**Background**

A moulder of appliance parts, with its own assembly lines, wants to sell a robot vacuum cleaner with a charging dock. The buyers are households that want floors kept clean while they are out, hair and carpet included. It is a middle-priced product: cost matters, but a robot that jams or misses its dock comes back. Volume is 600,000 sets a year.

**Goals**

- Clean a 30 m² room unattended, for 1.2 hours on a charge.
- Clean a path at least 140 mm wide, and reach 25 mm beyond the body for dirt along walls.
- Travel at 0.4 m/s or more, and cross a 12 mm sill.
- Hold 0.1 kg of dirt.
- Return to the dock and connect when parked up to 5 mm off to either side. Recharge within 4 hours.
- Notice furniture at a push of 5 N or less, and stop at stairs.

**Constraints**

- The body must turn round in a 400 mm gap and pass under furniture 110 mm off the floor. Anything soft may touch.
- The robot weighs at most 4.5 kg and is carried in one hand.
- It is a 14.4 V system that draws 33 W on average while cleaning.
- The dock stands against a wall. It takes the maker's mains adapter: 22.5 V, 1.25 A, 5.5 x 2.1 mm plug.
- Use is indoors, at 5 to 40 °C, among dust, hair and loose cords. IEC 60335-2-2 applies.
- The owner empties the dirt and clears hair without tools, and changes the battery and the parts that wear on the floor with a screwdriver.
- Moulding tools should open along one line, with side movements only where a function needs them.
- Assembly is by hand with power screwdrivers. Operators can't adjust or select pieces.

**Design reasoning**

## What the brief asks in numbers

- **Weight:** I plan for 3.8 kg plus 0.1 kg of dirt, so 38 N hangs on the handle.
- **Energy:** twelve nickel-metal hydride cells of 3 Ah give 14.4 x 3 = 43 Wh. Over 1.2 h that allows 36 W.
- **Coverage:** rollers 160 mm long at 0.5 m/s sweep 0.08 m²/s, or 346 m² in 1.2 h. A 30 m² room is covered eleven times over, or ten after the 7 minutes of steps along its walls, so wandering, wall following and bouncing will do. I leave out camera and map.

## A body that turns in 400 mm

| Choice | Taken | Rejected, and why |
|---|---|---|
| Plan | round, 353 mm | A square that turns in 400 mm has sides of 283 mm; the wheel pockets alone span 292 mm |
| Pick-up | two soft rollers and a small fan | Suction alone at 100 W would empty the pack in 26 minutes |
| Head | floating on links | A fixed head would have to suit both hard floor and carpet at one height |
| Cells | nickel-metal hydride | Lithium is lighter, but the mass limit doesn't need it and it adds cell monitoring |

The drive wheels stand almost on the diameter, 235 mm apart, so the robot turns on the spot. The head lies between them and the bin fills the rear. The 0.7 kg battery sits 65 mm ahead of the axle, which holds the nose on the caster against the bin's weight. A turret for the all-round infrared receiver is the highest point, at 92 mm.

## Wheels that cross a sill

On a 12 mm edge a wheel of 36 mm radius stands at arccos(24/36) = 48°. If the two wheels carried everything, each would need 19 N x 0.036 m x sin 48° = 0.51 N m.

Each wheel has an 8 W motor at 8,500 rpm, which gives 0.009 N m. Three gear stages of 4:1 make 64:1. At about 78% efficiency that is 0.45 N m at 133 rpm, or 0.5 m/s. The sill needs slightly more than this rating, but only briefly, and the driver's 1.9 A limit allows about 1.3 N m.

At 0.45 N m the last mesh carries 0.45/0.0192 = 23.4 N, or 23.4/(5.5 x 0.8 x 0.3) = 18 MPa at the tooth root. At 1.3 N m it is about 51 MPa, close to what acetal stands, and it stands less when warm. The sill needs only 0.51 N m, so the current limit must come down to protect the gears.

The gears run inside a hollow arm that swings 29° and lets the wheel drop 30 mm. The wheel hub is open toward the arm, so the bronze bush reaches into it and sits only 7 mm from the tyre's middle.

A spring pulls the arm down with 0.52 N/mm x 23 mm = 12 N, which gives about 6 N at the tyre. I estimate 12 N of weight on each wheel. The arm therefore rests on its upper stop and ride height doesn't depend on the spring.

The bumper's underside is at 14.5 mm and its screw heads at 13.9 mm, so both pass over the sill. The caster fork's cheeks run forward as sloping skids.

## Rollers that shed hair

The rollers turn against each other at 1,300 rpm. A 13 W motor drives both through 8:1, for 0.08 N m in all. Six TPU vanes per roller sweep 30 mm. Their chevrons lean 7°.

The head rides on the vanes. Four 30 mm links let it rise 5.2 mm and sink 2.6 mm. A rubber duct takes up that movement on the way to the bin.

The drive ends are a square and a hexagon, so the rollers can't be swapped. A latched frame lets the owner lift both out.

The side brush turns at 350 rpm through 13.3:1. Its bristles sweep a 65 mm radius, 31 mm past the rim. An O-ring on its shaft, 0.2 mm wider all round than the hub's hole, holds the brush and lets it go at a pull. With a screw there, the owner would need a screwdriver to clear wound hair.

## Touching, stairs and carrying

Two sprung levers hold the bumper out. Together they resist with 2.4 N at rest and 3.5 N after the full 5 mm. The springs absorb only 15 mJ, while the robot arrives with 0.5 x 3.9 x 0.5² = 0.49 J. The bumper's stop takes the rest, so the bumper is polycarbonate.

Six floor sensors watch for stairs. The front pair looks down 157 mm ahead of the drive axle. With 24 N on the drive wheels, braking takes 0.49 J/(0.6 x 24 N) = 34 mm, plus 10 mm of reaction. For this the drivers short the wheel motors at an edge; merely switched off, they would let the robot coast further. The drive wheels stay well back, but the caster runs over the edge. The nose then sinks until the side brush's hub, 2 mm up, or the belly, 10 mm up, meets the floor, and the caster may catch on the edge as the robot backs off. The robot must stop within 157 - 138 = 19 mm; how it slows down in time is still to be settled.

The handle hangs on two 3.56 mm pins. Each takes 19 N at up to 3.4 mm, which is 15 MPa. That leaves out the handle's stop, about 4 mm from their axis: each millimetre by which the weight hangs off the pins adds 19/4 = 5 N to each.

## Finding and feeding from the dock

Two pads of 15 x 20 mm beside the caster meet 10 mm wide bronze leaves. Parked 7 mm off centre, each leaf still has 5.5 mm of pad. A wall between the dock's two homing beams narrows their overlap to about 9° either side of the centre line. The contacts carry only a weak 5 V probe until the dock senses the robot.

## Materials and processes at 600,000 a year

| Pieces | Material | Process and what it asks |
|---|---|---|
| Chassis, covers, bin, head housing, dock | ABS | Moulded, 1.8 to 3 mm walls with draft; side cores only where holes, slats or the duct's collar lie across the mould |
| Bumper, handle, panel, lenses | PC | Moulded; polished where light passes |
| Arms and gear cases | PA6-GF30 | Moulded; stiff, to hold gear centres |
| Gears | acetal against PA6 | Precision moulds; unlike plastics in each mesh; side cores for the O-ring's groove on the side brush gear |
| Roller sleeves, brush arms | TPU | Moulded; sleeves stripped from a core rod |
| Tyres, duct | natural rubber | Moulded |
| Contacts, pads | phosphor bronze, brass | Stamped and nickel plated |
| Wheel axles, caster stem | C10C steel | Cold headed, little waste |
| Roller shafts | free-cutting steel | Turned and knurled |

At an assumed 45 s a shot, one chassis mould would run 7,500 h a year, so large pieces need duplicate tools. Motors, battery, bushes, pins, sensors, filter and screws are bought.

## Leads, assembly and service

One board lies on the chassis roof with sockets along its edges. Wheel modules and head plug in as they are lowered, and the side brush motor meets two spring pins. Slack loops serve the arms, head and bumper.

1. Fit floor sensors, pads and levers to the chassis, then the board and its leads.
2. Add the top cover with buttons, panel and handle, then the bumper and faceplate.
3. Turn over. Fit the wheel, brush and head modules and the bin, then the bottom cover and battery.
4. Add caster, rollers, roller frame and side brush.

The bin slides out to the rear, the rollers lift out and the side brush pulls off, all by hand. The battery door has two screws. A wheel module has three, under the bottom cover.

## Check against the brief

The model below still lacks a higher slope on the head's front. I hold its release for that.

| Target | Verdict |
|---|---|
| 400 mm gap, 110 mm height | Met: 367 mm when it turns about its axle, which lies 6 mm behind the centre, and 92 mm high |
| 4.5 kg | Met by estimate: 3.8 kg; to be weighed |
| One-hand carrying | To be tested: the pins' load from the stop must be worked out first, and the top cover that carries the panel may flex |
| 140 mm path, 25 mm reach | Path met: 160 mm. Reach along walls met in steps: the brush reaches 31 mm past the rim diagonally ahead, but only about 5 mm straight out to the side. The brush sits 35° ahead of the robot's side, so along a wall the controller turns the nose in by that much and back every 50 mm, which points the 31 mm at the wall. On the line 25 mm past the rim each turn sweeps 2 x √(65² - 59²) = 55 mm, so the sweeps overlap. At 1 s a step, the 22 m round a room of 5 x 6 m take 7 minutes; how clean this leaves the edge is to be tested |
| 0.4 m/s | Met by the drive: 0.5 m/s at rated torque. The steps along walls are slower, and so may be the approach to stairs, since braking from 0.4 m/s alone takes 22 mm |
| 12 mm sill | Torque suffices, but friction alone doesn't: it would have to be tan 48° = 1.1, and I count on 0.6. The tyre's lugs must hook the edge. Missed by the head: its front slope ends 5 mm above the floor and has risen only about 4 mm when it gets there, so it butts against a square sill. The slope must run on to the top of the roller frame, but the frame's hinge hooks stand in that face, and the bottom cover leaves only 3.6 mm ahead of it. Where the hooks go, how the frame then swings open, and how steep a slope the tyres can still push up the sill have to be worked out together; the grip and the passage of head and side brush hub to be tested. The belly, 10 mm up, also grounds on a narrow sill once the caster is past it; whether 6 N on each tyre then pulls the robot over has to be calculated |
| 0.1 kg of dirt | Met for dirt of at least 0.2 kg a litre: the bin holds about 0.5 litre, which light fluff fills sooner |
| 33 W, 1.2 h | To be tested: 43/33 = 1.3 h, but the motors' ratings add up to 39 W at the shafts, or 60 W from the pack at an assumed 65% efficiency, so they must run at about half of them on average |
| 30 m² unattended | To be tested |
| 4 h charge | To be tested: 3 x 1.2/1.25 = 2.9 h at the adapter's current; its plug fits the dock's jack |
| 5 mm docking error | Contact met, with 5.5 mm of pad left even at 7 mm; finding the dock to be tested |
| 5 N push | Met by the springs, 3.5 N; friction to be tested |
| Stairs, IEC 60335-2-2 | Stairs open until the caster stays on the floor; both to be tested |
| Service by the owner | Met: bin, rollers and side brush come off by hand, battery and wheel modules with a screwdriver; whether the side brush's O-ring holds on carpet and cords is to be tested, and so is whether it clicks home: under the push the gear can rise 0.7 mm but the hub only 0.3 mm, so the ring may stay squeezed in the hub's hole and hold by friction alone. A stop must keep the gear's rise under 0.4 mm |
| Single-line tools, hand assembly | Met, with side cores for cross holes, slats, grooves and the duct's collar; that press fits need no selecting isn't shown until their tolerances are set |
| Middle price | Not costed |
| 5 to 40 °C, dust, hair, cords | To be tested; charging at 40 °C to be cleared with the cell maker |

Weak spots still open:

- The dock weighs 0.17 kg and grips with about 1 N, so it relies on the wall behind it; if the robot shifts it, it needs ballast.
- The battery contacts press with an estimated 2.4 N each, and about half that once the plastic has crept; if that no longer carries 2.3 A, the leaves must be stiffer.
- The nylon gear journal in the head needs 0.2 mm of play, because it swells in damp air; if its mesh wears, this gear needs another plastic.

design.py (build123d, millimetres) builds the pieces and their assembly, and ends with product, the parts list, where each made piece names the folder of its shop programs. Its other words: bodies: what moves as one, the first standing still; joins: how the copies of a body hold; joints: a tree, each at 0 in the pose drawn; stops: copies that meet at the end of a range; loops: pins that close a linkage; couples: gears, screws, belts and cables; followers: pushed along until they touch; rolls: how it runs on the floor; springs: their two ends; cables: drawn only; order: each copy with the way it comes from, and how far; show: about six seconds of the product at work; along: threaded on before the wire is fixed; bends: pressed aside as the other moves; yearly: how many are made in a year; spec: the ratings, loads, sizes and flows of such a product; drives: what moves each axis; tools: tool points with their payload. Part 1 of 5:

FILE: design.py
"""+y is forward, +x is the robot's right."""

import functools
import math

from build123d import *


SIDES = (1, -1)  # right, left
WALL, SHELL, THICK, DRAFT = 2, 2.5, 3, 0.6  # walls of small pieces, of large shells, of the chassis
PILOT = {2.2: 1.75, 2.9: 2.3}  # holes for thread-forming screws
CLEAR = {2.2: 2.5, 2.5: 2.7, 2.9: 3.2}
PRESS, RUN, SLIP = 0.08, 0.2, 0.1  # on a moulded hole: tight on a knurl, running, for a part that is glued or welded in
END_PLAY = 0.15  # at each end of a gear
TIGHT = 0.99  # a hole in hard plastic, as a share of the knurled pin or the bush that is pressed in
AXLE_BUSH, CAP_BUSH, DRIVE_BUSH = (6, 9, 8), (4, 6, 6), (12, 14, 6)  # sintered bronze: bore, outside, length
ACETAL_PLAY, NYLON_PLAY = 0.08, 0.2  # off a moulded journal in its bush; nylon swells in damp air

# Heights above the floor
BELLY, BASE, DECK = 10, 17.5, 20.5  # underside; the chassis' underside; top of its deck
LOW_ROOF, REAR_ROOF, WHEEL_ROOF, TYRE_ROOF = 62, 69.5, 72.6, 74.8  # ceilings of the chassis' pockets
COVER_LOW, COVER_TOP, PANEL_TOP = 74.7, 77, 83

# Outside
REAR_R, REAR_R_Z, FLARE = 175.5, 21, 5  # the rear wall is widest at this height and leans in above it
BELLY_FLAT_R = 150
FACE_OUT, FACE_IN, PANEL_R, CROWN_R = 150.5, 102, 101.5, 81.5
REAR_RIM = [(151.5, 78.2), (155.2, 78.4), (156.5, 81), (169.5, 77.5), (172.5, 73.2)]
SEAM, SEAM_ANGLE = (157, 3), 30  # where the bumper ends
RELEASE_SEAM = [(35.5, -148), (55, -173)]
FINGER_HALF, FINGER_Y = 35, -141
HANDLE_REAR, BAR_REAR, BAR_FRONT = -2, 60, 83
HANDLE_PIVOT, HANDLE_PIN_D, HANDLE_LIFT = (2.4, 79), 3.6, 99
CLEAN_R, KEY_SIZE, KEY_PITCH, KEY_Y = 18, (17, 5.6), 23.7, -51
KEYS = [((k - 1.5) * KEY_PITCH, KEY_Y) for k in range(4)]
KEY_TRAVEL, KEY_FOOT, KEY_SWITCH_H, KEY_LASH = 0.8, 74.5, 1.5, 0.3  # a switch clicks 0.25 after the lash is taken up
BUTTON_LAMPS, STATUS_LAMPS = [(s * 11, 0) for s in SIDES], [(x, 34) for x in (-18, -6, 6, 18)]
DIGITS, DAY_LAMPS = [(x, -33) for x in (-18.5, -9, 9, 18.5)], [(6 * k, 42) for k in range(-3, 4)]  # the clock and the weekdays, dark when it is off
TURRET_Y, TURRET_R, TURRET_Z, LENS_H, CAP_H = 160, 10, 85, 4, 3
HOOK_ANGLES = (-160, -115, -70, -38, 38, 70, 115, 160)  # the faceplate's snaps, from straight ahead

# Bumper
BUMPER_Y, BUMPER_R, BUMPER_IN, BUMPER_TRAVEL = 1.5, 176, 172.2, 5
BUMPER_SIDE = 2.2  # how far it gives to either side
BUMPER_LOW, WINDOW_LOW, WINDOW_TOP = 17.2, 47, 72
STRIP_IN, STRIP_LOW, STRIP_SEAT = 165, 14.5, 15.7
STRIP_SCREW_R, STRIP_ANGLES, STRIP_WELL_D = 170, (-88, -68, -46, -24, -8, 8, 24, 46, 68, 88), 5.5
STRIP_SLOT = (3.4, 2.6)  # radial, under each screw's head: the strip stays centred though it shrinks more or less than the bumper
GUIDE_POST, GUIDE_D = (157, 6), 5
DECK_LUG_R, DECK_LUG_W, DECK_LUG_ANGLES = 171.5, 24, (-77, -57, -35, 0, 35, 57, 77)  # the bumper rides on them, and its strip hooks under them
LEVER_PIVOT, LEVER_Z, LEVER_TIP_R, LEVER_SPRING_X, LEVER_SEAT_Y = (64, 141), 27.5, 3, 84, 123
LEVER_REACH = math.sqrt((BUMPER_IN + 0.05 - LEVER_TIP_R) ** 2 - (LEVER_PIVOT[1] - BUMPER_Y) ** 2) - LEVER_PIVOT[0]
BUMP_SENSOR = (70.5, 121)
CARRIER_Z, PROXIMITY_R, PROXIMITY_ANGLES, PROXIMITY_EYE = 59, 156, (-52, -30, -10, 10, 30, 52), 5.5
CARRIER_SCREWS, RECEIVER_PLUG, RECEIVER_PLUG_SIZE = [(s * 28, 126) for s in SIDES], (0, 139), (12, 6, 5)
EYE_D, EYE_L, EYE_Z = 3, 5.2, CARRIER_Z + 4  # the small infrared emitters and detectors

# Chassis
DECK_R, DECK_Y, WING_Y = 164.8, BUMPER_Y - BUMPER_TRAVEL + BUMPER_SIDE, -14  # the deck is centred in the bumper's float
BAY_X, BAY_FRONT, BAY_KNEE = 104, -65, -108
HEAD_FRONT, WELL_X, WELL_FRONT = 33, 72.7, 83.5
POCKET_IN, POCKET_OUT, POCKET_REAR, POCKET_FRONT = 74.9, 143.8, -46.1, 73.5
COVER_SCREWS = [(s * x, y) for x, y in ((123, -62), (119, -97)) for s in SIDES]
DOOR_X, DOOR_NOSE_X, DOOR_REAR, DOOR_FRONT, DOOR_SCREWS = 73, 69, 27, 102, [(s * 60, 92) for s in SIDES]
DOOR_RIB_X, DOOR_RIB_Y, DOOR_RIB_T, DOOR_RIB_TOP = DOOR_X + 0.4, DOOR_REAR - 4.6, 1.8, 22  # inner faces of the ribs round the door's opening; the rear one carries its tabs
TOP_TOWERS = [(s * x, y) for x, y in ((29, 106), (114, -82)) for s in SIDES]
TOP_BOSSES, TOP_SEAT = [(s * 98.5, -42) for s in SIDES], 71
PANEL_SCREWS = [(s * x, y) for x, y in ((75, 14), (60, -47)) for s in SIDES]
SENSOR_SIZE, GATE_SIZE = (10.2, 5.8, 7), (5, 12, 11)
CLIFF_SIZE, CLIFF_LOW, CLIFF_TOP, CLIFF_EYE, CLIFF_EAR, CLIFF_SEAT, PANE_T = (26, 8.2), 13.5, 22, 6.4, 17.5, 22.7, 1.2
CLIFFS = [(r, s * a) for r, a in ((156, 14.7), (159.2, 75), (154.5, 115)) for s in SIDES]
PAD_X, PAD_Y, PAD_SIZE, PAD_Z, PAD_T = 45.5, 124.5, (15, 20), 9, 0.5
SPEAKER, SPEAKER_R, CHASSIS_GATE = (-103, 96), 14, (0, -74)
GUARD_ANGLES, GUARD_TOP, RIB_TOP, DECK_RIBS, SPEAKER_RIBS = ((-57, -36), (36, 40)), CARRIER_Z, 54, ((6, 115.5), (48, 107)), ((-83, 112), (-124, 97))
BOARD_X, BOARD_REAR, BOARD_FRONT, BOARD_Z, BOARD_T = 78, -60, 82, 67, 1.6
BOARD_SCREWS = [(s * x, y) for x, y in ((72, -54), (58, 54), (18, -22)) for s in SIDES]
KEYPAD_PEGS = [(0, -16), (0, -38)]
CELL_D, BATTERY_H, BATTERY_Y = 23, 46, 59.3  # twelve sub-C cells
BATTERY_KEY_X = CELL_D  # the pack's fuse fills this groove in front; a rib stands in the opposite one
BATTERY_TOP = BELLY + SHELL + BATTERY_H
BATTERY_CONTACTS = [(x, BATTERY_Y - 8) for x in (-13.5, -4.5, 4.5, 13.5)]
WHEEL_PLUG, HEAD_PLUG = (95, 53.5), (-91, 5)  # where the modules plug in as they are fitted
PLUG_SIZE, PLUG_EAR, PLUG_SHELF, PLUG_Z, MODULE_SOCKET_Z = (8, 18), 12.5, 50, 53, 67
SOCKET_Z = BOARD_Z + BOARD_T + 2.3
FRONT_SOCKETS = {"charge": 0, "receiver": -10, "caster": 10}  # x along the board's front edge
FRONT_PAIRS = {"homing": 20, "inner proximity": 29, "front cliff": 38, "middle proximity": 47, "bump": 56, "outer proximity": 64.5, "side cliff": 73}
SIDE_PAIRS = {"wheel": 28, "rear cliff": -43}  # y along its sides
RIGHT_SOCKETS, LEFT_SOCKETS = {"side brush": 66}, {"speaker": 66, "head": -16, "dirt": -24.5, "fan": -33}

# Gears: module, teeth, profile shift
MOTOR_PINION = (0.5, 12, 0.3)
FIRST_WHEEL, SECOND_PINION, SECOND_WHEEL, THIRD_PINION, THIRD_WHEEL = (0.5, 48, -0.3), (0.7, 12, 0.3), (0.7, 48, -0.3), (0.8, 12, 0.3), (0.8, 48, -0.3)
HEAD_WHEEL, HEAD_PINION, BIG_IDLER, FRONT_GEAR, REAR_GEAR = (0.5, 56, -0.3), (0.8, 14, 0.3), (0.8, 30, -0.3), (0.8, 24, 0.3), (0.8, 24, -0.3)
BRUSH_GEAR = (0.5, 40, -0.3)
BACKLASH = 0.24  # of the module
CAN_R, CAN_SHAFT, CAN_SCREW_R, CAN_BOSS_R = 13.85, 2.3, 8, 5  # 365 and 385 size motors
CAN_365, CAN_385 = 32.6, 38


def centres(a, b):
    return a[0] * (a[1] + b[1]) / 2


def polar(r, angle, about=(0, 0)):
    return about[0] + r * math.cos(math.radians(angle)), about[1] + r * math.sin(math.radians(angle))


def paired(places):
    """The places on the right, then their mirror images."""
    return [(s * x, y) for s in SIDES for x, y in places]


def bearing(a, b):
    return math.degrees(math.atan2(b[1] - a[1], b[0] - a[0]))


def apex(a, ra, b, rb):
    """The point at ra from a and rb from b, left of the line from a to b."""
    d = math.dist(a, b)
    return polar(ra, bearing(a, b) + math.degrees(math.acos((ra ** 2 + d ** 2 - rb ** 2) / (2 * ra * d))), a)


# Wheel modules
TRACK, TYRE_R, TYRE_W, RIM_R, LUGS, LUG_DEPTH, AXLE_Y = 235, 36, 17, 30, 20, 1.8, -6
FIRST_U = centres(MOTOR_PINION, FIRST_WHEEL)  # along the arm, from its pivot
SECOND_U = FIRST_U + centres(SECOND_PINION, SECOND_WHEEL)
ARM_LENGTH = SECOND_U + centres(THIRD_PINION, THIRD_WHEEL)
ARM_RISE, ARM_SWING = 6, 29
PIVOT = polar(ARM_LENGTH, -ARM_RISE, (AXLE_Y, TYRE_R))
ARM_X, ARM_RIM, ARM_T, ARM_R, ARM_END_R = 126.6, 12.2, 14, 16.6, 22.5
BARREL_R, BARREL_L, MOTOR_SEAT, HALL_R = 16.3, 45.6, -1, 9.6
HALL_SIZE, HALL_SEAT = (4.2, 1.6, 4.4), 5.2  # it stands beside the magnet's rim and faces it
LID_SCREWS = [(6, 12.4), (6, -12.4), (ARM_LENGTH + 24.3, 0)]
POST_R, POST_BOSS_R, SPRING_X, SPRING_ANCHOR, SPRING_D = 30, 3.25, 137.2, (-37, 64), 6.5
SPRING_POST = polar(POST_R, 90 - ARM_SWING / 2, PIVOT)
HOUSING_LOW, HOUSING_IN, HOUSING_OUT, HOUSING_REAR, HOUSING_FRONT, HOUSING_SHELF, HOUSING_TOP = 15, 75.5, 143.3, -45.5, 72.9, PLUG_SHELF, 72.3
HOUSING_SCREWS = [(112, -52.5), (130, -52.5), (82, 79)]
DROP_SWITCH_X, SWITCH_SIZE, SWITCH_TRAVEL, CAM_R = 108, (12.8, 5.8, 6.5), 0.8, 17.1
CAM_HOLD, CAM_FALL = 21, 5.5  # degrees of the arm's swing for which the cam holds the switch in, and over which it lets go

# Caster
CASTER_Y, CASTER_R, CASTER_WHEEL_R, CASTER_W, TRAIL, CASTER_TOP, SOCKET_TOP = 138, 20, 10, 14, 6, 31, 44
DOME_TOP, CASTER_EYE = CASTER_TOP + 0.3 + THICK, 10  # the sensor that watches the wheel turn looks in behind the stem

# Side brush
BRUSH, BRUSH_R, BRUSH_TILT, BRUSH_HUB_R, BRUSH_ARMS = (116, 84), 65, 2, 12.5, 3
BRUSH_IDLER = polar(centres(MOTOR_PINION, BRUSH_GEAR), 125)  # from the brush's axis
BRUSH_MOTOR = polar(centres(MOTOR_PINION, FIRST_WHEEL), 150, BRUSH_IDLER)
BRUSH_FLOOR, BRUSH_RIM, BRUSH_LID_T, BRUSH_ROOF = 16.5, 26.2, 1.6, 55.5
BRUSH_SCREWS = [(85.5, 87.5), (78.5, 109)]
BRUSH_PLACE = Pos(*BRUSH, BELLY) * Rot(0, 0, 45) * Rot(0, BRUSH_TILT, 0) * Rot(0, 0, -45) * Pos(0, 0, -BELLY)
CAN_130 = 25  # length of its motor
BRUSH_PADS = [tuple((BRUSH_PLACE * Pos(*polar(s * 6.4, 135, BRUSH_MOTOR), BRUSH_RIM + BRUSH_LID_T + CAN_130)).position) for s in SIDES]  # on the motor's end cap
BRUSH_LID_SCREWS = [polar(7.4, 150 + 62 * s, BRUSH_MOTOR) for s in SIDES]

# Cleaning head: places are (y, z)
SLEEVE_R, VANE_R, SLEEVE_HALF, VANES, CHEVRON = 12.5, 15, 80, 6, 7
NUBS, NUB_PITCH, NUB_SIZE, NUB_H = 7, 11, (7, 1.6), 0.4  # short ribs in a row between each two vanes
FRONT_ROLLER, REAR_ROLLER = (-6, VANE_R), (-37, VANE_R)  # the head rides on their vanes
SHAFT_D, SHAFT_ENDS, JOURNAL_D, JOURNAL_X = 6, (-91, 80), 4, -82
SHELL_R, SHELL_LOW, SHELL_LEFT, MOUTH_X, CASE_X, RETAINER_LOW = 16.3, 11, -95, 82.3, 84.5, 2.5
INLET_X, INLET_LOW, INLET_TOP, COLLAR_Y = 25, 37, 52, -36
HEAD_MOTOR = (15, 42)
HEAD_COMPOUND = polar(centres(MOTOR_PINION, HEAD_WHEEL), 195, HEAD_MOTOR)
HEAD_IDLER = apex(FRONT_ROLLER, centres(FRONT_GEAR, BIG_IDLER), HEAD_COMPOUND, centres(HEAD_PINION, BIG_IDLER))
REVERSER = apex(REAR_ROLLER, centres(REAR_GEAR, HEAD_PINION), HEAD_IDLER, centres(HEAD_PINION, BIG_IDLER))
CASE_RIM, CASE_T, FINAL_LOW, FINAL_W = 12.2, 14, 6.3, 5.5
CASE_LONG_SCREWS, CASE_SHORT_SCREWS = [(14, 14.5), (-48, 31)], [(-21.5, 6), (-19.5, 50.2), (25, 29)]
CASE_PEGS, CASE_SCREW_DEPTH = [(-21.5, 24), (2, 26)], 9.3
LINK_L, LINK_X, LINK_T, LINK_SWING, LINK_DROP = 30, 76.6, 3.3, 10, 5  # the links swing up, and drop into hollows of the floor
FRAME_PIN_X = 74.6
EAR_PINS = [(-46, 41.5), (-46, 51)]
FRAME_PINS = [polar(LINK_L, LINK_SWING / 2, p) for p in EAR_PINS]
FLOAT = 2 * LINK_L * math.sin(math.radians(LINK_SWING / 2))
SINK = LINK_L * math.sin(math.radians(LINK_SWING / 2 + LINK_DROP)) - FLOAT / 2
FRAME_X, FRAME_REAR, FRAME_FRONT, FRAME_LOW, FRAME_SKIRT = 82.6, -63, 32.4, 40, 30
FRAME_SCREWS, FRAME_SEAT = [(s * x, y) for x, y in ((97.5, -57), (28, 23)) for s in SIDES], 42.5
RETAINER_TEETH, LATCH_X, HOOK_X, LEDGE_TOP = (-65, -43.3, -21.7, 21.7, 43.3, 65), 66, 38, 13

# Bin
BIN_X, BIN_FRONT, BIN_TOP, BIN_RAIL, BIN_TRAVEL = 103, -66, 69, 19, 115
BIN_SCREWS, BIN_SEAT = [(86, -82), (50, -146), (-50, -146), (-90.5, -78)], 56
PARTITION_X, FLAP_RIGHT, FLAP_HINGE, FLAP_TOP, FLAP_OPEN = -31.5, 96, (-70, REAR_R_Z), 60, 100
FAN, FAN_R, PLENUM_R, FAN_FLOOR, FAN_ROOF, FAN_BLADES = (-67, -103), 25, 27.5, 48.2, 60, 9
FAN_SCREWS = [polar(31.5, a, FAN) for a in (45, 150, 305)]
FILTER_LEFT, FILTER_RIGHT, FILTER_LOW, FILTER_T = -29, 67, 51, 11
FOAM_T, FOAM_GAP = 1.5, 1.1  # foam seals, free and fitted
FLAP_PIN_R, CHEEK_REAR = 1.8, -80
GRILLE_X, GRILLE_W, GRILLE_LOW, GRILLE_PITCH, GRILLE_SLOTS = -91, 46, 33, 4.2, 6
RELEASE_Y, RELEASE_TRAVEL, RELEASE_SEAT, RELEASE_SKIRT, TONGUE_LOW, TOOTH_Y = -158, 2.6, 33, 40, 66.5, -141
BIN_CONTACT_X, LEAF_T, LEAF_W, LEAF_BEND = (-50, -64), 0.3, 6, 0.6

# Dock, about the middle of its tower
DOCK_AT, DOCK_HALF, DOCK_R, DOCK_BOW, DOCK_PLATE, DOCK_TOP = (-7, 207), 34, 26.5, 1.5, 6, 86
DOCK_NOSE, DOCK_TONGUE = -104, (31, 58)
DOCK_TURRET, DOCK_LAMP, DOCK_WINDOW, DOCK_JACK_Z = (0, 8), (32, 2), (28, 62, 78), 24
DOCK_SCREWS, DOCK_BOARD_SCREWS, DOCK_BOARD_Z, DOCK_BOARD_SIZE = [(s * 43.5, -12) for s in SIDES], [(s * 22, 11) for s in SIDES], 64, (76, 38)
DOCK_LEAD, DOCK_INLET = (34, -10), (34, 9)  # where leads meet its board
DOCK_BEAMS, SEPTUM_FRONT = [(s * 3.4, 0) for s in SIDES], -21.8  # the homing emitters stand either side of a wall
DOCK_FEET = [(s * x, y) for x, y in ((44, 14), (44, -42)) for s in SIDES]


# ---------------------------------------------------------------- sketches and features


def outline(*corners):
    """A sketch through corners (x, y) or (x, y, radius)."""
    face = Face(Wire.make_polygon([c[:2] for c in corners]))
    for x, y, radius in (c for c in corners if len(c) > 2 and c[2]):
        face = face.fillet_2d(radius, [min(face.vertices(), key=lambda v: math.hypot(v.X - x, v.Y - y))])
    return face if face.normal_at().Z > 0 else -face


def box(x0, x1, y0, y1, r=0):
    return outline((x0, y0, r), (x1, y0, r), (x1, y1, r), (x0, y1, r))


def rect(w, h, at=(0, 0), r=0):
    return box(at[0] - w / 2, at[0] + w / 2, at[1] - h / 2, at[1] + h / 2, r)


def disc(r, at=(0, 0)):
    return Face(Wire.make_circle(r, Plane((*at, 0))))


def hull(*circles):
    """The outline of a belt round circles (centre, radius), given anticlockwise."""
    pairs = list(zip(circles, circles[1:] + circles[:1]))
    normals = [bearing(a, b) - math.degrees(math.acos((ra - rb) / math.dist(a, b))) for (a, ra), (b, rb) in pairs]
    edges = []
    for k, ((a, ra), (b, rb)) in enumerate(pairs):
        start, wrap = normals[k - 1], (normals[k] - normals[k - 1]) % 360
        edges.append(Edge.make_three_point_arc(*(polar(ra, start + wrap * f, a) for f in (0, 0.5, 1))))
        edges.append(Edge.make_line(polar(ra, normals[k], a), polar(rb, normals[k], b)))
    return Face(Wire(edges))


def slot(length, width, at=(0, 0)):
    return hull(*(((at[0] + s * (length - width) / 2, at[1]), width / 2) for s in SIDES))


def regular(sides, across_flats):
    return outline(*(polar(across_flats / 2 / math.cos(math.pi / sides), (k + 0.5) * 360 / sides) for k in range(sides)))


def both(*half):
    """A sketch that is symmetric about x = 0, from the corners of its right half."""
    return outline(*half, *((-c[0], *c[1:]) for c in reversed(half)))


def handed(side, *corners):
    return outline(*((side * c[0], *c[1:]) for c in corners))


def around(angle, r=0, about=(0, 0)):
    """The place at radius r, this many degrees to the right of straight ahead; its y points outward."""
    return Pos(*about) * Rot(0, 0, -angle) * Pos(0, r)


def teeth(gear, phase=0.0):
    """Involute teeth of 20 degrees; the first stands this many pitches off +x."""
    module, count, shift = gear
    pitch_r, pressure = module * count / 2, math.radians(20)
    base, tip, root = pitch_r * math.cos(pressure), pitch_r + module * (1 + shift), pitch_r - module * (1.25 - shift)
    involute = lambda a: math.tan(a) - a
    half = lambda r: math.degrees((math.pi / 2 + 2 * shift * math.tan(pressure) - BACKLASH / 2) / count + involute(pressure) - involute(math.acos(min(base / r, 1))))
    flank = (root, (pitch_r + (root + tip) / 2) / 2, tip)
    edges = []
    for k in range(count):
        middle = (k + phase) * 360 / count
        rise, fall = ([polar(r, middle + s * half(r)) for r in flank] for s in (-1, 1))
        edges += [Edge.make_three_point_arc(*rise), Edge.make_line(rise[2], fall[2]), Edge.make_three_point_arc(*fall[::-1]), Edge.make_line(fall[0], polar(root, middle + 360 / count - half(root)))]
    return Face(Wire(edges))


def prism(sketch, z0, z1, draft=None):
    """The sketch extruded from z0, where it has its size, to z1. Walls over 3 mm lean in by the usual draft."""
    draft = (DRAFT if abs(z1 - z0) > 3.001 else 0) if draft is None else draft
    solid = Solid.extrude(sketch.face().moved(Pos(0, 0, z0)), (0, 0, z1 - z0))
    walls = [f for f in solid.faces() if abs(f.normal_at().Z) < 0.01]
    return solid.draft(walls, Plane((0, 0, z0), z_dir=(0, 0, z1 - z0)), draft) if draft else solid


def spun(*profile, at=(0, 0)):
    """The profile (r, z) revolved about an upright axis."""
    return Solid.revolve(outline(*profile).moved(Plane.XZ.location), 360, Axis.Z).moved(Pos(*at) * Rot(0, 0, -87))


def across(sketch, x0, x1, draft=0):
    """A sketch (y, z) extruded along x."""
    return prism(sketch, x0, x1, draft).moved(Plane.YZ.location)


def along(sketch, y0, y1, draft=0):
    """A sketch (x, z) extruded along y."""
    return prism(sketch, -y0, -y1, draft).moved(Plane.XZ.location)


def pad(z0, z1, *sketches, draft=None, mode=Mode.ADD):
    add([prism(face, z0, z1, draft) for sketch in sketches for face in sketch.faces()], mode=mode)


def pocket(z0, z1, *sketches, draft=None):
    pad(z0, z1, *sketches, draft=draft, mode=Mode.SUBTRACT)


def pierce(z0, z1, *sketches):
    pocket(z0, z1, *sketches, draft=0)


def holes(z0, z1, d, places, draft=0):
    pocket(z0, z1, *(disc(d / 2, p) for p in places), draft=draft)


def remove(*solids):
    add(list(solids), mode=Mode.SUBTRACT)


def keep(solid):
    add(solid, mode=Mode.INTERSECT)


def bosses(root, tip, screw, places):
    """Bosses for thread-forming screws, twice the screw across at the tip."""
    pad(tip, root, *(disc(screw + 0.1, p) for p in places), draft=-1)


def towers(root, tip, places, screw=2.9, grip=10):
    """Long screw bosses, cored from the root."""
    way = math.copysign(1, tip - root)
    pad(tip, root + way, *(disc(screw + 0.5, p) for p in places), draft=-1)
    pocket(tip - way * grip, root - way, *(disc(screw - 0.9, p) for p in places), draft=-1)
    holes(tip, tip - way * (grip + 0.5), PILOT[screw], places)


def screw_wells(face, seat, floor, screw, places):
    """Wells that sink a screw's head from the face to its seat."""
    pocket(seat, face, *(disc(screw + 0.25, p) for p in places), draft=-1)
    holes(seat, floor, CLEAR[screw], places)


def folded(path, thickness, width, radius):
    """A strip along a centre line (y, z), bent to this inside radius."""
    ways = [bearing(a, b) for a, b in zip(path, path[1:])]
    turns = [0, *((b - a + 180) % 360 - 180 for a, b in zip(ways, ways[1:])), 0]
    edge = lambda s: [(*polar(thickness / 2 / math.cos(math.radians(t / 2)), w + t / 2 + 90 * s, p), t and radius + thickness * (s * t < 0)) for p, w, t in zip(path, ways[:1] + ways, turns)]
    return across(outline(*edge(1), *edge(-1)[::-1]), -width / 2, width / 2)


def rear_r(z):
    return REAR_R - (z - REAR_R_Z) * math.tan(math.radians(FLARE))


def rear_cone(z0, z1, inset=0):
    return spun((0, z0), (rear_r(z0) - inset, z0), (rear_r(z1) - inset, z1), (0, z1))


def beside_seam(way, shift=0):
    """All that lies ahead of (1) or behind (-1) the bumper's ends."""
    inner, outer = (polar(d, -SEAM_ANGLE, (SEAM[0], SEAM[1] + shift)) for d in (-12, 40))
    return both(inner, outer, (outer[0], way * 220))


def release_gap(inset=0, front=-140):
    (x0, y0), (x1, y1) = RELEASE_SEAM
    return both((x0 - inset, front), (x0 - inset, y0), (x1 - inset, y1), (x1 - inset, -190))


def brush_outline(more, about=(0, 0), hub=0):
    return hull(*(((about[0] + p[0], about[1] + p[1]), r + more) for p, r in (((0, 0), 12.6 + hub), (BRUSH_IDLER, 14.6), (BRUSH_MOTOR, 12.4))))


def cliff_place(r, angle):
    """Its +x points along the rim, away from the nose."""
    return around(angle, r) * Rot(0, 0, 180 * (angle < 0))


def tyre_blisters(more):
    """Where the roof is raised over the tyres."""
    return [rect(TYRE_W + 3 + 2 * more, 28 + 2 * more, (s * TRACK / 2, AXLE_Y), 1 + more) for s in SIDES]


def plug_screws(place):
    return [(place[0], place[1] + s * PLUG_EAR) for s in SIDES]


def plug_seat(ceiling, shelf, ears, places):
    """A window for a module's plug or socket, between two screw bosses."""
    screws = [p for place in places for p in plug_screws(place)]
    bosses(shelf - 0.5, ears, 2.2, screws)
    holes(ceiling, ears, PILOT[2.2], screws)
    pierce(ceiling, shelf, *(rect(PLUG_SIZE[0] + 0.6, PLUG_SIZE[1] + 0.6, p) for p in places))


# ---------------------------------------------------------------- chassis and covers

CLIFF_SCREWS = [tuple((cliff_place(*c) * Pos(CLIFF_EAR, 0)).position)[:2] for c in CLIFFS]
MODULE_PLUGS = [*paired([WHEEL_PLUG]), HEAD_PLUG]


def make_chassis():
    bay = both((BAY_X, BAY_FRONT), (BAY_X, BAY_KNEE), (BAY_X + 40, BAY_KNEE - 40), (BAY_X + 40, -190))
    wall_x, rear_y, roof = BAY_X + WALL, POCKET_REAR - WALL, LOW_ROOF + THICK
    trench = [(wall_x, rear_y), (155, rear_y), (155, rear_y - 5), (145, -78), (127, -104), (114, -115.2), (wall_x, -107.2)]
    channel = [(POCKET_OUT + WALL, WING_Y - WALL), (190, WING_Y - WALL), (190, -140), (138.8, -140), (115.5, -116.7), (128.5, -105.4), (146.8, -79), (159.9, POCKET_REAR), (POCKET_OUT + WALL, POCKET_REAR)]
    with BuildPart() as chassis:
        # the rear shell, the deck, and the outsides of the module pockets
        add(rear_cone(BASE, REAR_ROOF + WALL))
        keep(prism(both((BAY_X + 8, BAY_FRONT + WALL), (BAY_X + 8, WING_Y), (190, WING_Y), (190, -190)), BASE, WHEEL_ROOF))
        pad(BASE, DECK, disc(DECK_R, (0, DECK_Y)) & box(-190, 190, WING_Y - 1, 190))
        pad(BASE, DECK, *(around(a, 0, (0, DECK_Y)) * box(-DECK_LUG_W / 2, DECK_LUG_W / 2, DECK_R - 3, DECK_LUG_R + 1) & disc(DECK_LUG_R, (0, DECK_Y)) for a in DECK_LUG_ANGLES))
        pad(BASE, roof, both((BAY_X + 10, BAY_FRONT), (BAY_X + 10, POCKET_FRONT + THICK), (WELL_X + THICK, POCKET_FRONT + THICK), (WELL_X + THICK, WELL_FRONT + THICK, 7)))
        pad(BASE, WHEEL_ROOF + WALL, *(handed(s, (BAY_X, rear_y), (POCKET_OUT + WALL, rear_y), (POCKET_OUT + WALL, POCKET_FRONT + THICK, 6.6), (BAY_X, POCKET_FRONT + THICK)) for s in SIDES))
        pad(WHEEL_ROOF + WALL, TYRE_ROOF + WALL, *tyre_blisters(WALL))
        pad(REAR_ROOF + WALL, REAR_ROOF + THICK, disc(167) & both((BAY_X + 1, BAY_FRONT + 1), (BAY_X + 1, BAY_KNEE), (BAY_X + 41, BAY_KNEE - 40), (BAY_X + 41, -190)))
        pad(BASE, BRUSH_ROOF + THICK, brush_outline(1.8 + THICK, BRUSH, 2.2))
        pad(BASE, DOME_TOP, disc(CASTER_R + 1.2 + THICK, (0, CASTER_Y)))
        pad(REAR_ROOF + THICK, TYRE_ROOF + WALL, disc(3.2, CHASSIS_GATE), draft=10)
        # the guard wall behind the bumper, and the ribs of the deck
        pad(BASE + 1, GUARD_TOP, *((disc(DECK_R - 0.3, (0, DECK_Y)) - disc(DECK_R - 0.3 - THICK, (0, DECK_Y))) & outline((0, 0), *(polar(250, 90 - a) for a in span)) for span in GUARD_ANGLES))
        pad(BASE + 1, RIB_TOP, *(box(s * x - 1.2, s * x + 1.2, WELL_FRONT + 1, y) for x, y in DECK_RIBS for s in SIDES), *(box(x - 1.2, x + 1.2, POCKET_FRONT + 1, y) for x, y in SPEAKER_RIBS))
        pad(BASE + 1, RIB_TOP, box(-68, 68, TOP_TOWERS[0][1] - 1.2, TOP_TOWERS[0][1] + 1.2))
        bosses(BASE + 1, 27, 2.9, DOOR_SCREWS + BRUSH_SCREWS + paired(HOUSING_SCREWS[2:]))
        # the pockets
        pocket(BASE, LOW_ROOF, box(-BAY_X, BAY_X, BAY_FRONT - 5, HEAD_FRONT), box(-WELL_X, WELL_X, HEAD_FRONT + WALL, WELL_FRONT, 4))
        pocket(BASE, REAR_ROOF, bay)
        pocket(BASE, WHEEL_ROOF, *(handed(s, (wall_x, POCKET_REAR), (POCKET_OUT, POCKET_REAR), (POCKET_OUT, POCKET_FRONT, 4.6), (wall_x, POCKET_FRONT)) for s in SIDES))
        pierce(WHEEL_ROOF, TYRE_ROOF, *tyre_blisters(0))
        pocket(BASE, LOW_ROOF, *(box(s * POCKET_IN, s * (wall_x + 4), HEAD_FRONT + WALL, POCKET_FRONT) for s in SIDES))
        pocket(BASE, BRUSH_ROOF, brush_outline(1.8, BRUSH, 2.2))
        pocket(BASE, CASTER_TOP + 0.3, disc(CASTER_R + 1.2, (0, CASTER_Y)))
        remove(*(rear_cone(BASE, REAR_ROOF, THICK) & prism(handed(s, *channel), BASE, WHEEL_ROOF) for s in SIDES))
        remove(*(prism(handed(s, *trench), BASE, WHEEL_ROOF + 3, -DRAFT) & prism(disc(200), DECK, 90, 0) for s in SIDES))
        # the notch and the catch for the bin release
        pierce(REAR_ROOF, WHEEL_ROOF, release_gap(-0.5, TOOTH_Y - 5), box(-7, 7, TOOTH_Y - 0.1, TOOTH_Y + 6.5))
        # screw bosses
        bosses(BASE + 1, 27, 2.9, COVER_SCREWS + paired(HOUSING_SCREWS[:2]))
        holes(BASE, 27, PILOT[2.9], COVER_SCREWS + DOOR_SCREWS + BRUSH_SCREWS + paired(HOUSING_SCREWS))
        towers(BASE, TOP_SEAT, TOP_TOWERS)
        towers(BASE, CARRIER_Z, CARRIER_SCREWS)
        towers(roof, FRAME_SEAT, FRAME_SCREWS)
        bosses(LOW_ROOF + 1, TOP_SEAT, 2.9, TOP_BOSSES)
        holes(LOW_ROOF, TOP_SEAT, PILOT[2.9], TOP_BOSSES)
        bosses(LOW_ROOF + 1, BOARD_Z, 2.2, BOARD_SCREWS)
        holes(LOW_ROOF, BOARD_Z, PILOT[2.2], BOARD_SCREWS)
        # the caster's socket
        pad(SOCKET_TOP, CASTER_TOP + 1, disc(4, (0, CASTER_Y)), draft=-2)
        holes(CASTER_TOP, SOCKET_TOP, 4 + RUN, [(0, CASTER_Y)])
        pierce(CASTER_TOP, DOME_TOP, rect(SENSOR_SIZE[0] + SLIP, SENSOR_SIZE[1] + SLIP, (0, CASTER_Y - CASTER_EYE)))
        # ribs that centre the battery, keep it off its contacts' roots, and let it in one way round only
        pad(BASE + 0.5, LOW_ROOF + 1, box(-BATTERY_KEY_X - 0.8, -BATTERY_KEY_X + 0.8, HEAD_FRONT + 1, BATTERY_Y - 0.85 * CELL_D), draft=-DRAFT)
        pad(LOW_ROOF + 1, BATTERY_TOP + 0.2, *(rect(2.2, 36, (s * 2 * CELL_D, BATTERY_Y)) for s in SIDES))
        pad(BASE + 4, LOW_ROOF + 1, *(box(s * (3 * CELL_D + 0.9), s * (WELL_X + 1), y - 1.1, y + 1.1) for s in SIDES for y in (BATTERY_Y - CELL_D / 2, BATTERY_Y + CELL_D / 2)), draft=-DRAFT)
        # stops for the bin, and ramped pads that keep it level on its rails
        add([across(outline((-94, REAR_ROOF + 1), (-94, REAR_ROOF + 0.05), (-80, BIN_TOP + 0.2), (BIN_FRONT - 1, BIN_TOP + 0.2), (BIN_FRONT - 1, REAR_ROOF + 1)), s * 97, s * 99.5) for s in SIDES])
        pad(LOW_ROOF + 0.5, REAR_ROOF + 1, *(box(s * 70, s * 80, BIN_FRONT - 0.3, BAY_FRONT + 1.5) for s in SIDES), draft=-DRAFT)
        # plinths and slots for the charging pads
        inside = (PAD_SIZE[0], PAD_SIZE[1] - 2 * PAD_T - SLIP)
        pads = paired([(PAD_X, PAD_Y)])
        pad(BASE, PAD_Z + PAD_T, *(rect(*inside, p) for p in pads), draft=4)
        pocket(DECK, PAD_Z + PAD_T + WALL, *(rect(inside[0] - 3.6, inside[1] - 3.6, p, 1) for p in pads), draft=4)
        pierce(BASE, DECK, *(rect(inside[0] + 0.1, 1.2, (x, y + s * (inside[1] / 2 + 0.6))) for x, y in pads for s in SIDES))
        pierce(DECK, DECK - 0.6, *(rect(inside[0] + 0.1, 1.2, (x, y + s * inside[1] / 2)) for x, y in pads for s in SIDES))
        # bumper guides, lever pivots, spring cradles, seats of the bump sensors and the speaker
        pad(DECK, DECK + 3, *(disc(GUIDE_D / 2, p) for p in paired([GUIDE_POST])))
        pad(LEVER_Z - 3.2, BASE + 1, *(disc(3.4, p) for p in paired([LEVER_PIVOT])), draft=-1)
        pad(LEVER_Z - 3.2, LEVER_Z + 3.2, *(disc(2.3, p) for p in paired([LEVER_PIVOT])))
        pocket(BASE, LEVER_Z - 5, *(disc(1.8, p) for p in paired([LEVER_PIVOT])))
        holes(BASE, LEVER_Z + 3.2, PILOT[2.2], paired([LEVER_PIVOT]))
        pad(DECK, LEVER_Z + 4, *(rect(9, 7, p) for p in paired([(LEVER_SPRING_X, LEVER_SEAT_Y + 1.5)])))
        pocket(DECK, LEVER_Z + 4, *(rect(5.3, 8, p) for p in paired([(LEVER_SPRING_X, LEVER_SEAT_Y + 4.08)])), draft=-DRAFT)
        pad(DECK, LEVER_Z - 2.6, *(rect(1.6, 5, p) for p in paired([(LEVER_SPRING_X, LEVER_SEAT_Y + 2)])))
        pad(DECK, DECK + 3, *(rect(8, 15, p, 1) - rect(GATE_SIZE[0] + SLIP, GATE_SIZE[1] + SLIP, p) for p in paired([BUMP_SENSOR])), disc(SPEAKER_R + 1.5, SPEAKER) - disc(SPEAKER_R + SLIP, SPEAKER))
        # the cliff sensors' seats; the speaker sounds into the hollow belly, which is open at the wheels
        pierce(BASE, DECK, *(cliff_place(*c) * slot(CLIFF_SIZE[0] + RUN, CLIFF_SIZE[1] + RUN) for c in CLIFFS), disc(SPEAKER_R - 2.5, SPEAKER))
        bosses(DECK - 0.5, CLIFF_SEAT, 2.2, CLIFF_SCREWS)
        holes(BASE, CLIFF_SEAT, PILOT[2.2], CLIFF_SCREWS)
        # the battery's contacts, the modules' sockets, the side brush's contact pins
        pierce(LOW_ROOF, roof, rect(38, 26, (0, BATTERY_Y - 1), 6))
        plug_seat(LOW_ROOF, roof, MODULE_SOCKET_Z, MODULE_PLUGS)
        holes(BRUSH_ROOF, BRUSH_ROOF + THICK, 2 * TIGHT, [p[:2] for p in BRUSH_PADS])
    return chassis.part


def belly(inset):
    """The shallow dish of the underside: it runs inside the bumper's strip in front, and out to the side walls behind."""
    low, knee, split = BELLY + inset, BELLY_FLAT_R - 0.2 * inset, WING_Y - inset
    dish = lambda r, y: spun((0, low), (knee, low), (r - inset, BASE - 2 + 0.55 * inset), (r - inset, BASE), (0, BASE), at=(0, y))
    return (dish(STRIP_IN - BUMPER_SIDE - 0.5, DECK_Y) & prism(box(-190, 190, split, 190), 0, 20, 0)) + (dish(REAR_R, 0) & prism(box(-190, 190, -190, split), 0, 20, 0))


def battery_door_outline(more):
    return both((DOOR_X + more, DOOR_REAR - more, 10 + more), (DOOR_X + more, 79, 4), (DOOR_NOSE_X + more, 86, 4), (DOOR_NOSE_X + more, DOOR_FRONT + more, 10 + more))

def make_bottom_cover():
    ledge_x, floor = BIN_X - 3.4, BELLY + THICK
    with BuildPart() as cover:
        add(belly(0))
        solid = [prism(disc(4.8, p), BASE, BELLY, -1) for p in COVER_SCREWS] + [prism(box(-DOOR_NOSE_X - THICK, DOOR_NOSE_X + THICK, WELL_FRONT + 2, DOOR_FRONT + 2.3, 3), BELLY, BASE, 1)]
        remove(belly(THICK).cut(*solid))
        # the dish round the side brush, the bevelled frames of the pads, and the finger dents at the battery door
        pocket(BELLY, BELLY + 0.7, *(rect(PAD_SIZE[0] + 6, PAD_SIZE[1] + 6, p) for p in paired([(PAD_X, PAD_Y)])), draft=60)
        remove(spun((0, BELLY - 1), (40, BELLY - 1), (40, BELLY), (17, BELLY + 1.4), (0, BELLY + 1.4), at=BRUSH))
        pierce(BELLY, BELLY + 0.8, *(disc(7, (s * 27, DOOR_FRONT + 2)) for s in SIDES))
        # openings for head and bin, wheels, caster, brush, pads and cliff sensors; the arms' slots run 25 further forward
        pocket(BELLY, BASE, both((BAY_X - 2.4, 20.4, 3), (BAY_X - 2.4, BAY_FRONT + 1), (ledge_x, BAY_FRONT + 1), (ledge_x, -103.6), (ledge_x + 20.4, -124), (ledge_x + 40, -124), (ledge_x + 40, -190)))
        pierce(BELLY, BASE, *(handed(s, (107.8, -43.5, 3), (142, -43.5, 6), (142, 63, 3), (125.5, 63, 3), (125.5, 38), (107.8, 38, 3)) for s in SIDES))
        pocket(BELLY, BASE, disc(CASTER_R + 0.9, (0, CASTER_Y)), disc(16.6, BRUSH))
        pierce(BASE, BASE - 2.8, brush_outline(1, BRUSH, 2))
        pierce(BELLY, BASE, *(rect(PAD_SIZE[0] + 1, PAD_SIZE[1] + 1, (s * PAD_X, PAD_Y), 1) for s in SIDES))
        pocket(BELLY, BASE, *(around(c[1], c[0]) * box(-13.8, 13.8, -4.9, 4.9 if abs(c[1]) > 90 else 16, 4) for c in CLIFFS))
        # the battery door's seat, ribs that prop the strips between head and wheels, the rails that carry the bin with their ramps, the screws
        pocket(BELLY, BASE - WALL, battery_door_outline(0.3))
        pad(floor, BASE, *(box(s * BAY_X, s * (BAY_X + 1.8), -44, 24) for s in SIDES))
        # ribs that carry the door's tabs, and with them the battery, to the block that the door's screws clamp
        rib_out, rib_rear = DOOR_RIB_X + DOOR_RIB_T, DOOR_RIB_Y - DOOR_RIB_T
        side_rib = [(DOOR_RIB_X, rib_rear), (rib_out, rib_rear), (rib_out, WELL_FRONT - 2), (DOOR_NOSE_X + 2, WELL_FRONT + 9), (DOOR_NOSE_X + 0.5, WELL_FRONT + 3), (DOOR_RIB_X, WELL_FRONT - 3)]
        pad(floor, BASE, *(handed(s, *side_rib) for s in SIDES))
        pad(floor, DOOR_RIB_TOP, box(-rib_out, rib_out, rib_rear, DOOR_RIB_Y))
        pad(floor, BIN_RAIL - 0.05, *(box(s * ledge_x, s * (ledge_x + 2), -103.4, BAY_FRONT - 1) for s in SIDES))
        remove(*(across(outline((-104, BIN_RAIL - 3.6), (-95, BIN_RAIL), (-104, BIN_RAIL)), s * (ledge_x - 1), s * (ledge_x + 3)) for s in SIDES))
        screw_wells(BELLY, BASE - WALL, BASE, 2.9, COVER_SCREWS)
        holes(BELLY, BASE, CLEAR[2.9], DOOR_SCREWS)
    return cover.part


def make_battery_door():
    floor = BELLY + SHELL
    with BuildPart() as door:
        pad(BELLY, floor, battery_door_outline(0))
        pad(floor, BASE - WALL, *(disc(4.8, p) for p in DOOR_SCREWS))
        screw_wells(BELLY, BASE - 3.8, BASE, 2.9, DOOR_SCREWS)
        # two tabs hook over the bottom cover
        pad(floor, BELLY + THICK + 1.6, *(rect(14, 4, (s * 40, DOOR_REAR + 2)) for s in SIDES))
        pad(BELLY + THICK, BELLY + THICK + 1.6, *(rect(14, 5, (s * 40, DOOR_REAR - 0.5), 1) for s in SIDES))
        # the dimples round its screws, the label recess, and the tread pattern in its field
        holes(BELLY, BELLY + 0.8, 10.6, DOOR_SCREWS, 55)
        pierce(BELLY, BELLY + 0.3, box(-21, 21, 60, DOOR_FRONT - 2, 6))
        pierce(BELLY, BELLY + 0.3, box(-DOOR_NOSE_X, DOOR_NOSE_X, DOOR_REAR + 7, 64, 8))
        pad(BELLY + 0.3, BELLY - 0.4, *(Pos(8 * i, 68 + 7 * j) * Rot(0, 0, 45 if (i + j) % 2 else -45) * slot(6, 1.6) for i in range(-2, 3) for j in range(5)))
    return door.part


def make_top_cover():
    screws = TOP_TOWERS + TOP_BOSSES
    crescent = lambda inset: disc(PANEL_R - inset) & box(-70, 70, BAR_FRONT + 0.6 + inset, 110)
    ramp = lambda z: across(outline((BAR_FRONT, z - 0.05), (PANEL_R + 1, z + 2.9), (PANEL_R + 1, 70), (BAR_FRONT, 70)), -70, 70)
    with BuildPart() as cover:
        # the rear rim and the plate
        add(spun((149, COVER_LOW), (149, COVER_TOP), (151.2, COVER_TOP), *REAR_RIM, (172.5, 71.7), (170.6, 71.7), (170.4, 72.8), (168.3, 75.7), (157.8, 78.6), (156.2, COVER_LOW)))
        keep(prism(beside_seam(-1, -BUMPER_TRAVEL - 0.5), 71.7, 85, 1))
        pad(COVER_LOW, COVER_TOP, disc(151) + (disc(160) & box(-170, 170, SEAM[1], 159.3)))
        pocket(71.7, 85, release_gap(0, FINGER_Y + 1), draft=-1)
        # the finger ramp ahead of the handle
        add(prism(crescent(0), COVER_LOW, 81, 0) & ramp(COVER_TOP))
        remove(prism(crescent(WALL), COVER_LOW, 81, 0) & ramp(COVER_LOW))
        # openings: display, the handle's heels, the chassis' gate and its blisters over the tyres, the hatch for the receiver's lead and plug
        pierce(COVER_LOW, COVER_TOP, disc(68) & box(-70, 70, -70, 54), *(box(s * (CROWN_R - 1), s * (PANEL_R + 0.5), HANDLE_REAR - 0.4, HANDLE_PIVOT[0] + 4.6) for s in SIDES), disc(3.6, CHASSIS_GATE), *tyre_blisters(WALL + 0.6))
        pierce(COVER_LOW, COVER_TOP, both((24, 122, 4), (24, 146, 4), (6, 146, 2), (6, 168)))
        # screw wells
        pad(COVER_LOW, TOP_SEAT, *(disc(4.9, p) for p in screws))
        screw_wells(COVER_TOP, TOP_SEAT + 1.6, TOP_SEAT, 2.9, screws)
        pad(COVER_LOW, COVER_LOW - 1.8, *(disc(4.2, p) for p in PANEL_SCREWS))
        pierce(COVER_TOP, COVER_LOW, *(disc(2.6, p) for p in PANEL_SCREWS))
        holes(70, COVER_LOW, CLEAR[2.2], PANEL_SCREWS)
        # ribs that bear on the roof of the bin's bay
        pad(COVER_LOW, REAR_ROOF + THICK, (disc(136.7) - disc(135.3)) & box(-85, 85, -150, -70), (disc(104.7) - disc(103.3)) & box(-70, 70, -150, -70), *(around(a) * box(-0.7, 0.7, 88, 136) for a in (146, 163, 197, 214)))
        # snap hooks for the faceplate, each over its window
        add([around(a) * across(outline((150.9, COVER_TOP), (153, COVER_TOP), (153, 79.2), (151.9, 79.2), (150.9, 78.4)), -7.4, 7.4) for a in HOOK_ANGLES])
        pierce(COVER_LOW, COVER_TOP + 1, *(around(a) * box(-6, 6, 149.4, 151.7) for a in HOOK_ANGLES))
    return cover.part


def make_faceplate():
    scoop = lambda z, more: prism(both((FINGER_HALF - 4 + more, FINGER_Y + more, 5), (FINGER_HALF + 4 + more, -156)), 70, 85, 0) & across(outline((FINGER_Y + 3, z + 0.85), (-157, z - 4.5), (-157, 85), (FINGER_Y + 3, 85)), -50, 50)
    with BuildPart() as plate:
        add(spun((FACE_IN, COVER_TOP), (FACE_IN, 79), (107, 81), (149.6, 79.1), (FACE_OUT, 78.3), (FACE_OUT, COVER_TOP), (135, COVER_TOP), (107.3, 78.3), (104.5, 77.4), (104.5, COVER_TOP)))
        # the finger recess at the bin release, and the scallop behind the turret
        add(scoop(77.7, 0) & prism(disc(FACE_OUT) & box(-FINGER_HALF, FINGER_HALF, -160, FINGER_Y), 70, 78, 0))
        remove(scoop(79.5, 0))
        pocket(COVER_TOP + 1.2, 82, disc(TURRET_R + 1, (0, TURRET_Y - 2)), draft=-40)
        pierce(COVER_TOP, COVER_TOP + 1.2, disc(TURRET_R + 1, (0, TURRET_Y - 2)))
        pad(COVER_TOP, COVER_TOP + 1, *(around(a) * box(-5, 5, 149, 151.4) for a in HOOK_ANGLES))
    return plate.part


def crown(drop=0):
    """The top of the centre: flat, with a conical margin."""
    return spun((0, 70), (PANEL_R + 2, 70), (PANEL_R + 2, 79.7 - drop), (CROWN_R - 0.8, PANEL_TOP - drop), (0, PANEL_TOP - drop))


def panel_outline(inset):
    return (disc(PANEL_R - inset) & box(-110, 110, -110, HANDLE_REAR - inset)) + (disc(CROWN_R - inset) & box(-110, 110, -20, BAR_REAR - inset))


def make_panel():
    ceiling = PANEL_TOP - WALL
    with BuildPart() as panel:
        pad(COVER_TOP, PANEL_TOP, panel_outline(0))
        keep(crown())
        remove(prism(panel_outline(1.8), COVER_TOP, PANEL_TOP) & crown(WALL))
        bosses(ceiling + 0.5, COVER_LOW, 2.2, PANEL_SCREWS)
        holes(COVER_LOW, ceiling, PILOT[2.2], PANEL_SCREWS)
        pad(ceiling, COVER_TOP + WALL, *(around(a) * box(-0.6, 0.6, 56, 66) for a in (60, 110, -60, -110)))
        # button openings, the small ones in bevelled surrounds
        pierce(ceiling, PANEL_TOP, disc(CLEAN_R), *(slot(*KEY_SIZE, p) for p in KEYS))
        pocket(PANEL_TOP, PANEL_TOP - 0.9, *(slot(KEY_SIZE[0] + 3.6, KEY_SIZE[1] + 3.6, p) for p in KEYS), draft=58)
        # bearings of the handle's pins, and ribs that tie them to its stop
        pad(ceiling + 0.5, COVER_TOP, *(box(s * 74, s * (CROWN_R - 0.5), HANDLE_REAR - 1.6, HANDLE_REAR - 0.2) + [box(s * x, s * (x + 1.6), -40, PANEL_SCREWS[0][1] - 0.6) for x in (73, 76.2)] for s in SIDES))
        pocket(COVER_TOP, ceiling, *(rect(7, HANDLE_PIN_D + 0.4, (s * CROWN_R, HANDLE_PIVOT[0])) for s in SIDES))
    return panel.part


def handle_outline(inset):
    return (disc(PANEL_R - inset) & box(-110, 110, HANDLE_REAR + 0.4, BAR_FRONT - inset)) - (disc(CROWN_R + 0.4 + inset) & box(-110, 110, -20, BAR_REAR + 0.4 + inset))


def make_handle():
    low, heel = COVER_TOP + 0.2, PANEL_TOP - HANDLE_PIVOT[1]
    with BuildPart() as handle:
        pad(low, PANEL_TOP, handle_outline(0))
        keep(crown())
        # the seams between the bar and the legs
        remove(prism(box(-110, 110, BAR_REAR, BAR_REAR + 0.8), low, PANEL_TOP + 1, 0) - crown(0.25))
        # only the bar is hollow: the legs and corners bear the push against the stop
        remove(prism(handle_outline(2.2) & box(-40, 40, 0, 110), low, PANEL_TOP) & crown(2.4))
        remove(across(box(-10, HANDLE_PIVOT[0], HANDLE_PIVOT[1], 90) - disc(heel + 0.1, HANDLE_PIVOT), -110, 110))
        pad(low, PANEL_TOP - 1, *(rect(1.4, 20, (x, (BAR_REAR + BAR_FRONT) / 2)) for x in (-24, -8, 8, 24)), draft=-DRAFT)
        add([across(disc(HANDLE_PIN_D / 2 - 0.02, HANDLE_PIVOT), s * (CROWN_R - 3), s * (CROWN_R + 3)) for s in SIDES])
    return handle.part


def make_display_mask():
    top = COVER_TOP + WALL
    with BuildPart() as mask:
        pad(COVER_TOP, top, disc(72) & box(-80, 80, -80, BAR_REAR - 2.5))
        pad(COVER_TOP, COVER_LOW + 0.2, (disc(67.8) & box(-70, 70, -70, 53.8)) - (disc(66.3) & box(-70, 70, -70, 52.3)))
        holes(COVER_TOP, top, 4.3, [(0, 0)])
        holes(COVER_TOP, top, 3.3, KEYS)
        # windows of the lamps and the clock
        pierce(COVER_TOP, top, *(rect(7, 7, p, 1.5) for p in STATUS_LAMPS), *(disc(3, p) for p in BUTTON_LAMPS), *(disc(1.6, p) for p in DAY_LAMPS), *(rect(7, 10.5, p, 1) for p in DIGITS))
    return mask.part


def make_clean_button():
    ceiling = PANEL_TOP - WALL
    with BuildPart() as button:
        add(spun((0, PANEL_TOP + 0.2), (CLEAN_R - 0.9, PANEL_TOP + 0.2), (CLEAN_R - 0.3, PANEL_TOP - 0.3), (CLEAN_R - 0.25, ceiling), (CLEAN_R + 1.3, ceiling), (CLEAN_R + 1.3, ceiling - WALL + KEY_TRAVEL), (CLEAN_R - 2, ceiling - WALL + KEY_TRAVEL), (CLEAN_R - 2.2, ceiling + 0.4), (0, ceiling + 0.4)))
        pad(ceiling + 0.4, KEY_FOOT, disc(2.05))
        pocket(KEY_FOOT, ceiling, disc(0.9))
    return button.part


def make_small_button():
    ceiling, (length, width) = PANEL_TOP - WALL, KEY_SIZE
    with BuildPart() as button:
        pad(ceiling - WALL + KEY_TRAVEL, ceiling, slot(length + 2, width + 2))
        pad(ceiling, PANEL_TOP, slot(length - 0.4, width - 0.4), draft=2)
        fillet(button.edges().group_by(Axis.Z)[-1], 0.8)
        pad(ceiling - WALL + KEY_TRAVEL, KEY_FOOT, disc(1.55))
    return button.part


def make_keypad():
    """Silicone domes that hold the five buttons up, each with a plunger over its switch on the board"""
    low = BOARD_Z + BOARD_T
    with BuildPart() as keypad:
        pad(low, low + 1, slot(3 * KEY_PITCH + 15, 15, (0, KEY_Y)) + box(-3.5, 3.5, KEY_Y, 0) + disc(7.5))
        for place in [(0, 0), *KEYS]:
            add(spun((0, low + 1), (6.6, low + 1), (6.4, low + 2.3), (3.3, KEY_FOOT), (0, KEY_FOOT), at=place))
            remove(spun((0, low), (5.7, low), (5.5, low + 2), (2.7, KEY_FOOT - 0.7), (0, KEY_FOOT - 0.7), at=place))
            pad(KEY_FOOT - 0.7, low + KEY_SWITCH_H + KEY_LASH, disc(1.6, place), draft=3)
        pad(low, BOARD_Z - 0.5, *(disc(1.03, p) for p in KEYPAD_PEGS))
    return keypad.part


def make_main_board():
    with BuildPart() as board:
        pad(0, BOARD_T, both((BOARD_X, BOARD_REAR, 3), (BOARD_X, BOARD_FRONT, 3)))
        holes(0, BOARD_T, 2.4, BOARD_SCREWS)
        holes(0, BOARD_T, 2, KEYPAD_PEGS)
    return board.part


def cliff_pane(more=0):
    return outline((0.65 - more, -2.75 - more), (11.6 + more, -2.75 - more, 2.6), (11.6 + more, 2.75 + more, 2.6), (0.65 - more, 2.75 + more))


def make_cliff_holder():
    """Two black chambers, for the emitter and the detector; the wall between them reaches the face."""
    length, width = CLIFF_SIZE
    with BuildPart() as holder:
        pad(DECK, CLIFF_TOP, slot(length + 2, width + 2), draft=1)
        pad(DECK, CLIFF_LOW, slot(length, width), draft=DRAFT)
        # the ear for its screw
        pad(DECK, CLIFF_SEAT, box(length / 2 - 1.6, length / 2 + 1.4, -2.4, 2.4))
        pad(CLIFF_SEAT, CLIFF_SEAT + 1.5, box(length / 2 - 1.6, CLIFF_EAR + 2.6, -2.4, 2.4, 1))
        holes(CLIFF_SEAT, CLIFF_SEAT + 1.5, CLEAR[2.2], [(CLIFF_EAR, 0)])
        pocket(CLIFF_LOW, CLIFF_LOW + PANE_T, *(Rot(0, 0, turn) * cliff_pane(SLIP / 2) for turn in (0, 180)), draft=1)
        pocket(CLIFF_LOW + PANE_T, DECK, *(box(s * 1.1, s * 10.8, -2.2, 2.2, 1.2) for s in SIDES))
        holes(DECK, CLIFF_TOP, EYE_D + SLIP, [(s * CLIFF_EYE, 0) for s in SIDES])
    return holder.part


def make_cliff_window():
    """Its prism of 30 degrees turns the beam 18 degrees inward, so that the two beams cross at the floor and miss a step down."""
    with BuildPart() as window:
        pad(0, PANE_T, cliff_pane(), draft=1)
        add(along(outline((CLIFF_EYE - 3.6, PANE_T), (CLIFF_EYE + 2, PANE_T), (CLIFF_EYE - 2, PANE_T + 2.3), (CLIFF_EYE - 3.4, PANE_T + 2.3)), -2, 2))
    return window.part


PAD_LEG, PAD_RISE, PAD_TAB = (PAD_SIZE[1] - PAD_T) / 2, DECK - PAD_Z + PAD_T / 2, 2.9
PAD_PATH = [(s * y, z) for s in (-1, 1) for y, z in ((PAD_LEG, PAD_T / 2), (PAD_LEG, PAD_RISE), (PAD_LEG - PAD_TAB, PAD_RISE))[::s]]
BATTERY_LEAF = [(-3, -LEAF_T / 2), (3, -LEAF_T / 2), (15, BATTERY_TOP - BOARD_Z - 0.04), (18, BATTERY_TOP - BOARD_Z + 1.5)]


def make_charging_pad(path=PAD_PATH):
    """Its legs pass through the deck, and their ends are folded over it"""
    with BuildPart() as contact:
        add(folded(path, PAD_T, PAD_SIZE[0], PAD_T))
    return contact.part


def make_battery_contact():
    with BuildPart() as contact:
        add(folded(BATTERY_LEAF, LEAF_T, LEAF_W, LEAF_BEND))
    return contact.part


# ---------------------------------------------------------------- bumper

BUMPER_AT = (0, BUMPER_Y)
STRIP_SCREWS = [polar(STRIP_SCREW_R, 90 - a, BUMPER_AT) for a in STRIP_ANGLES]
